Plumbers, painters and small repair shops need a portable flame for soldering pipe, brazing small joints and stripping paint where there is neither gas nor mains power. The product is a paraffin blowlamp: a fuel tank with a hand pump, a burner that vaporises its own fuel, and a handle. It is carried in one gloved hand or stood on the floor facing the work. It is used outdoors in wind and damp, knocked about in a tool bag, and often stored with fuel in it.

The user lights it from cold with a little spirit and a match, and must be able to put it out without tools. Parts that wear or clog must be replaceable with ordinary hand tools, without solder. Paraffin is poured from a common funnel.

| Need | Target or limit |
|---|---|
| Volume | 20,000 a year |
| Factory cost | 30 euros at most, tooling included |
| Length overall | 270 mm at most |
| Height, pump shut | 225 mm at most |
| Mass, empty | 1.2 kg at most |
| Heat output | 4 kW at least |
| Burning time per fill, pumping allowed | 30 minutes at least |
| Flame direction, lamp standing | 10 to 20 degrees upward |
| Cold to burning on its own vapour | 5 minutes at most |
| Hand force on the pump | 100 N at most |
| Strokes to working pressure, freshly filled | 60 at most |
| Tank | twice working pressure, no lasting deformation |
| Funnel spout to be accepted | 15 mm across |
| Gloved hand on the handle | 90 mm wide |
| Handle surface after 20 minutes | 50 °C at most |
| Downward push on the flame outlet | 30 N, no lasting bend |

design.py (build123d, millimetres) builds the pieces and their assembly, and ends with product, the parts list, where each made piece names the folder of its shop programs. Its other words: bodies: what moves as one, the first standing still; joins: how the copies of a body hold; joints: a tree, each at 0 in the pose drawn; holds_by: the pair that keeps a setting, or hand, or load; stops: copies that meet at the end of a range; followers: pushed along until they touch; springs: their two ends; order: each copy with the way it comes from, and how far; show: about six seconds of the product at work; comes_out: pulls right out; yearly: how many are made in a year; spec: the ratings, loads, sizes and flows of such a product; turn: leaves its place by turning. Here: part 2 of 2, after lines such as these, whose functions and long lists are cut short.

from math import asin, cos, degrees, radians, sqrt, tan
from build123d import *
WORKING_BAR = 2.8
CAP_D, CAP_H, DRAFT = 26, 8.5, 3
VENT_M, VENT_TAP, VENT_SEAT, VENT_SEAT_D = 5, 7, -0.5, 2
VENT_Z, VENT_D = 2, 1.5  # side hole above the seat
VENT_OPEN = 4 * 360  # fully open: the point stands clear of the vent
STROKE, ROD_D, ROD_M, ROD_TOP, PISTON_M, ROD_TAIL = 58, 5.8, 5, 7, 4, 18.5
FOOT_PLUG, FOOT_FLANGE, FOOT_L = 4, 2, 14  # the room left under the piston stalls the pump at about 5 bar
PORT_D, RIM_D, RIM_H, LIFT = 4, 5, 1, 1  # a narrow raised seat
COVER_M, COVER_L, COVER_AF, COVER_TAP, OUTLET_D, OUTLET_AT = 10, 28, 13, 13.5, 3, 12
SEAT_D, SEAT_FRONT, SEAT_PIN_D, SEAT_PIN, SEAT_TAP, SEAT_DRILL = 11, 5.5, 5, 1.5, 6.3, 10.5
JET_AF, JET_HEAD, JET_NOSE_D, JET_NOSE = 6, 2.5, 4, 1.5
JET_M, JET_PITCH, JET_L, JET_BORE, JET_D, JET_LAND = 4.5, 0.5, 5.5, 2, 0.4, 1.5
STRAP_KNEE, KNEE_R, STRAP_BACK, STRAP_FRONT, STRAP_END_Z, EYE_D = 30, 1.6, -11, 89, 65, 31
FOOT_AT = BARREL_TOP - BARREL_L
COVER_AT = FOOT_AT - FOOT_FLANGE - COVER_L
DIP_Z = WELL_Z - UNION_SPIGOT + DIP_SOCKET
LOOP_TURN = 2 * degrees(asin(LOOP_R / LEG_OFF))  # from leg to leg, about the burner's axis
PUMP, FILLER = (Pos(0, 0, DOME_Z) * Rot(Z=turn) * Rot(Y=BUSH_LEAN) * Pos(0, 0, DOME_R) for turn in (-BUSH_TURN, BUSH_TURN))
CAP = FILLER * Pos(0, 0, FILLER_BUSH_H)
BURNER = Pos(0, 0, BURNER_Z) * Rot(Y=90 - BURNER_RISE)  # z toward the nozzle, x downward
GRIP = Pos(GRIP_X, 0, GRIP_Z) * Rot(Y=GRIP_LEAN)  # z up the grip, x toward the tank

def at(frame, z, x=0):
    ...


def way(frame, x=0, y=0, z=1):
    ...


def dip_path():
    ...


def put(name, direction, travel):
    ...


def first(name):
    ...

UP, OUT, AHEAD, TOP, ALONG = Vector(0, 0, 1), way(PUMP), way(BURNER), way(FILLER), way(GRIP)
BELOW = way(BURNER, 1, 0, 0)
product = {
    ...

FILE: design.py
    "order": [
        first("Shell"), put("Burner bush", UP, 20), put("Pump bush", OUT, 15), put("Filler bush", TOP, 15), put("Level tab", -UP, 95),
        {"put": ["Strap boss-1"], "path": [[-10, 0, 0], [0, 0, -90]]},
        put("Dip tube", -UP, 110), put("Bottom", -UP, 20), put("Handle bracket", [-1, 0, 0], 20),
        {"group": "burner", "steps": [
            first("Riser"), put("Union nut", -UP, 20), put("Union cone", -UP, 20), put("Return tube", AHEAD, 60), put("Jet seat", way(BURNER * Rot(Z=LOOP_TURN), -1, 0, 0), 12),
            put("Rear cap", -AHEAD, 20), put("Shroud", AHEAD, 100), put("Nozzle", AHEAD, 20), put("Jet", AHEAD, 110)]},
        put("Gauze", UP, 25), put("@burner", UP, 20),
        {"put": ["Burner strap-1"], "turn": {"at": (BURNER * Pos(0, -20, STRAP_FRONT)).position, "axis": BELOW, "angle": 16}, "path": [AHEAD * 20, [0, 60, 0]]},
        {"put": ["Strap screw-1"], "path": [ALONG * 8.5, [0, 30, 0]]}, put("Strap nut", -ALONG, 10), put("Front screw", [1, 0, 0], 15),
        put("Grip", way(GRIP, -1, 0, 0), 30), put("Grip rod", -ALONG, 130), put("Dome nut", ALONG, 12), {"put": ["Dome nut-2"], "from": -ALONG, "travel": 12},
        {"group": "pump", "steps": [
            first("Barrel"), put("Collar", OUT, 70), put("Barrel foot", -OUT, 15),
            {"group": "valve", "steps": [first("Valve holder"), put("Valve packing", OUT, 5)]},
            put("@valve", -OUT, 15), put("Valve spring", -OUT, 15), put("Valve cover", -OUT, 30)]},
        put("Collar washer", OUT, 10), put("@pump", OUT, 80),
        {"group": "plunger", "steps": [
            first("Pump rod"), *[put(name, -OUT, 25) for name in ("Buffer sleeve", "Buffer spring", "Piston carrier", "Leather cup", "Piston washer", "Piston nut")],
            put("Pump cap", OUT, 20), put("Knob", OUT, 12)]},
        put("@plunger", OUT, 100),
        {"group": "filler", "steps": [first("Filler cap"), put("Cap washer", -TOP, 12), put("Air screw", TOP, 25)]},
        put("@filler", TOP, 15),
    ],
    "spec": {
        "size": [245, None, 200], "grams": 1020,
        "loads": [{"in": "Shell-1", "bar": WORKING_BAR}, {"joint": "pump", "newtons": 100}],
        "hot": {"Nozzle-1": 400, "Return tube-1": 350, "Burner bush-1": 80},
        "flows": [
            {"of": "paraffin", "bar": WORKING_BAR, "in": dip_path() @ 1 + (-1, 0, DIP_Z + 2), "out": at(BURNER, SEAT_FRONT + JET_HEAD + JET_NOSE - JET_LAND / 3), "bore": JET_D},
            {"of": "air", "bar": WORKING_BAR, "in": at(PUMP, FOOT_AT + FOOT_PLUG / 2), "out": (PUMP * Pos(0, COVER_AF / 2 - 1, COVER_AT + OUTLET_AT)).position, "open": {"check valve": LIFT}, "shut": {"check valve": 0}},
            {"of": "air", "bar": WORKING_BAR, "in": at(CAP, VENT_SEAT - 3), "out": at(CAP, VENT_Z, CAP_D / 4), "open": {"air screw": VENT_OPEN}, "shut": {"air screw": 0}, "bore": 1},
        ],
    },
    "show": [
        {"move": {"air screw": VENT_OPEN}, "seconds": 1.5}, {"move": {"air screw": 0}, "seconds": 1.5},
        *[{"move": {"pump": STROKE, "check valve": 0}, "seconds": 0.7}, {"move": {"pump": 0, "check valve": LIFT}, "seconds": 0.7}] * 3,
        {"move": {"check valve": 0}, "seconds": 0.2},
    ],
}
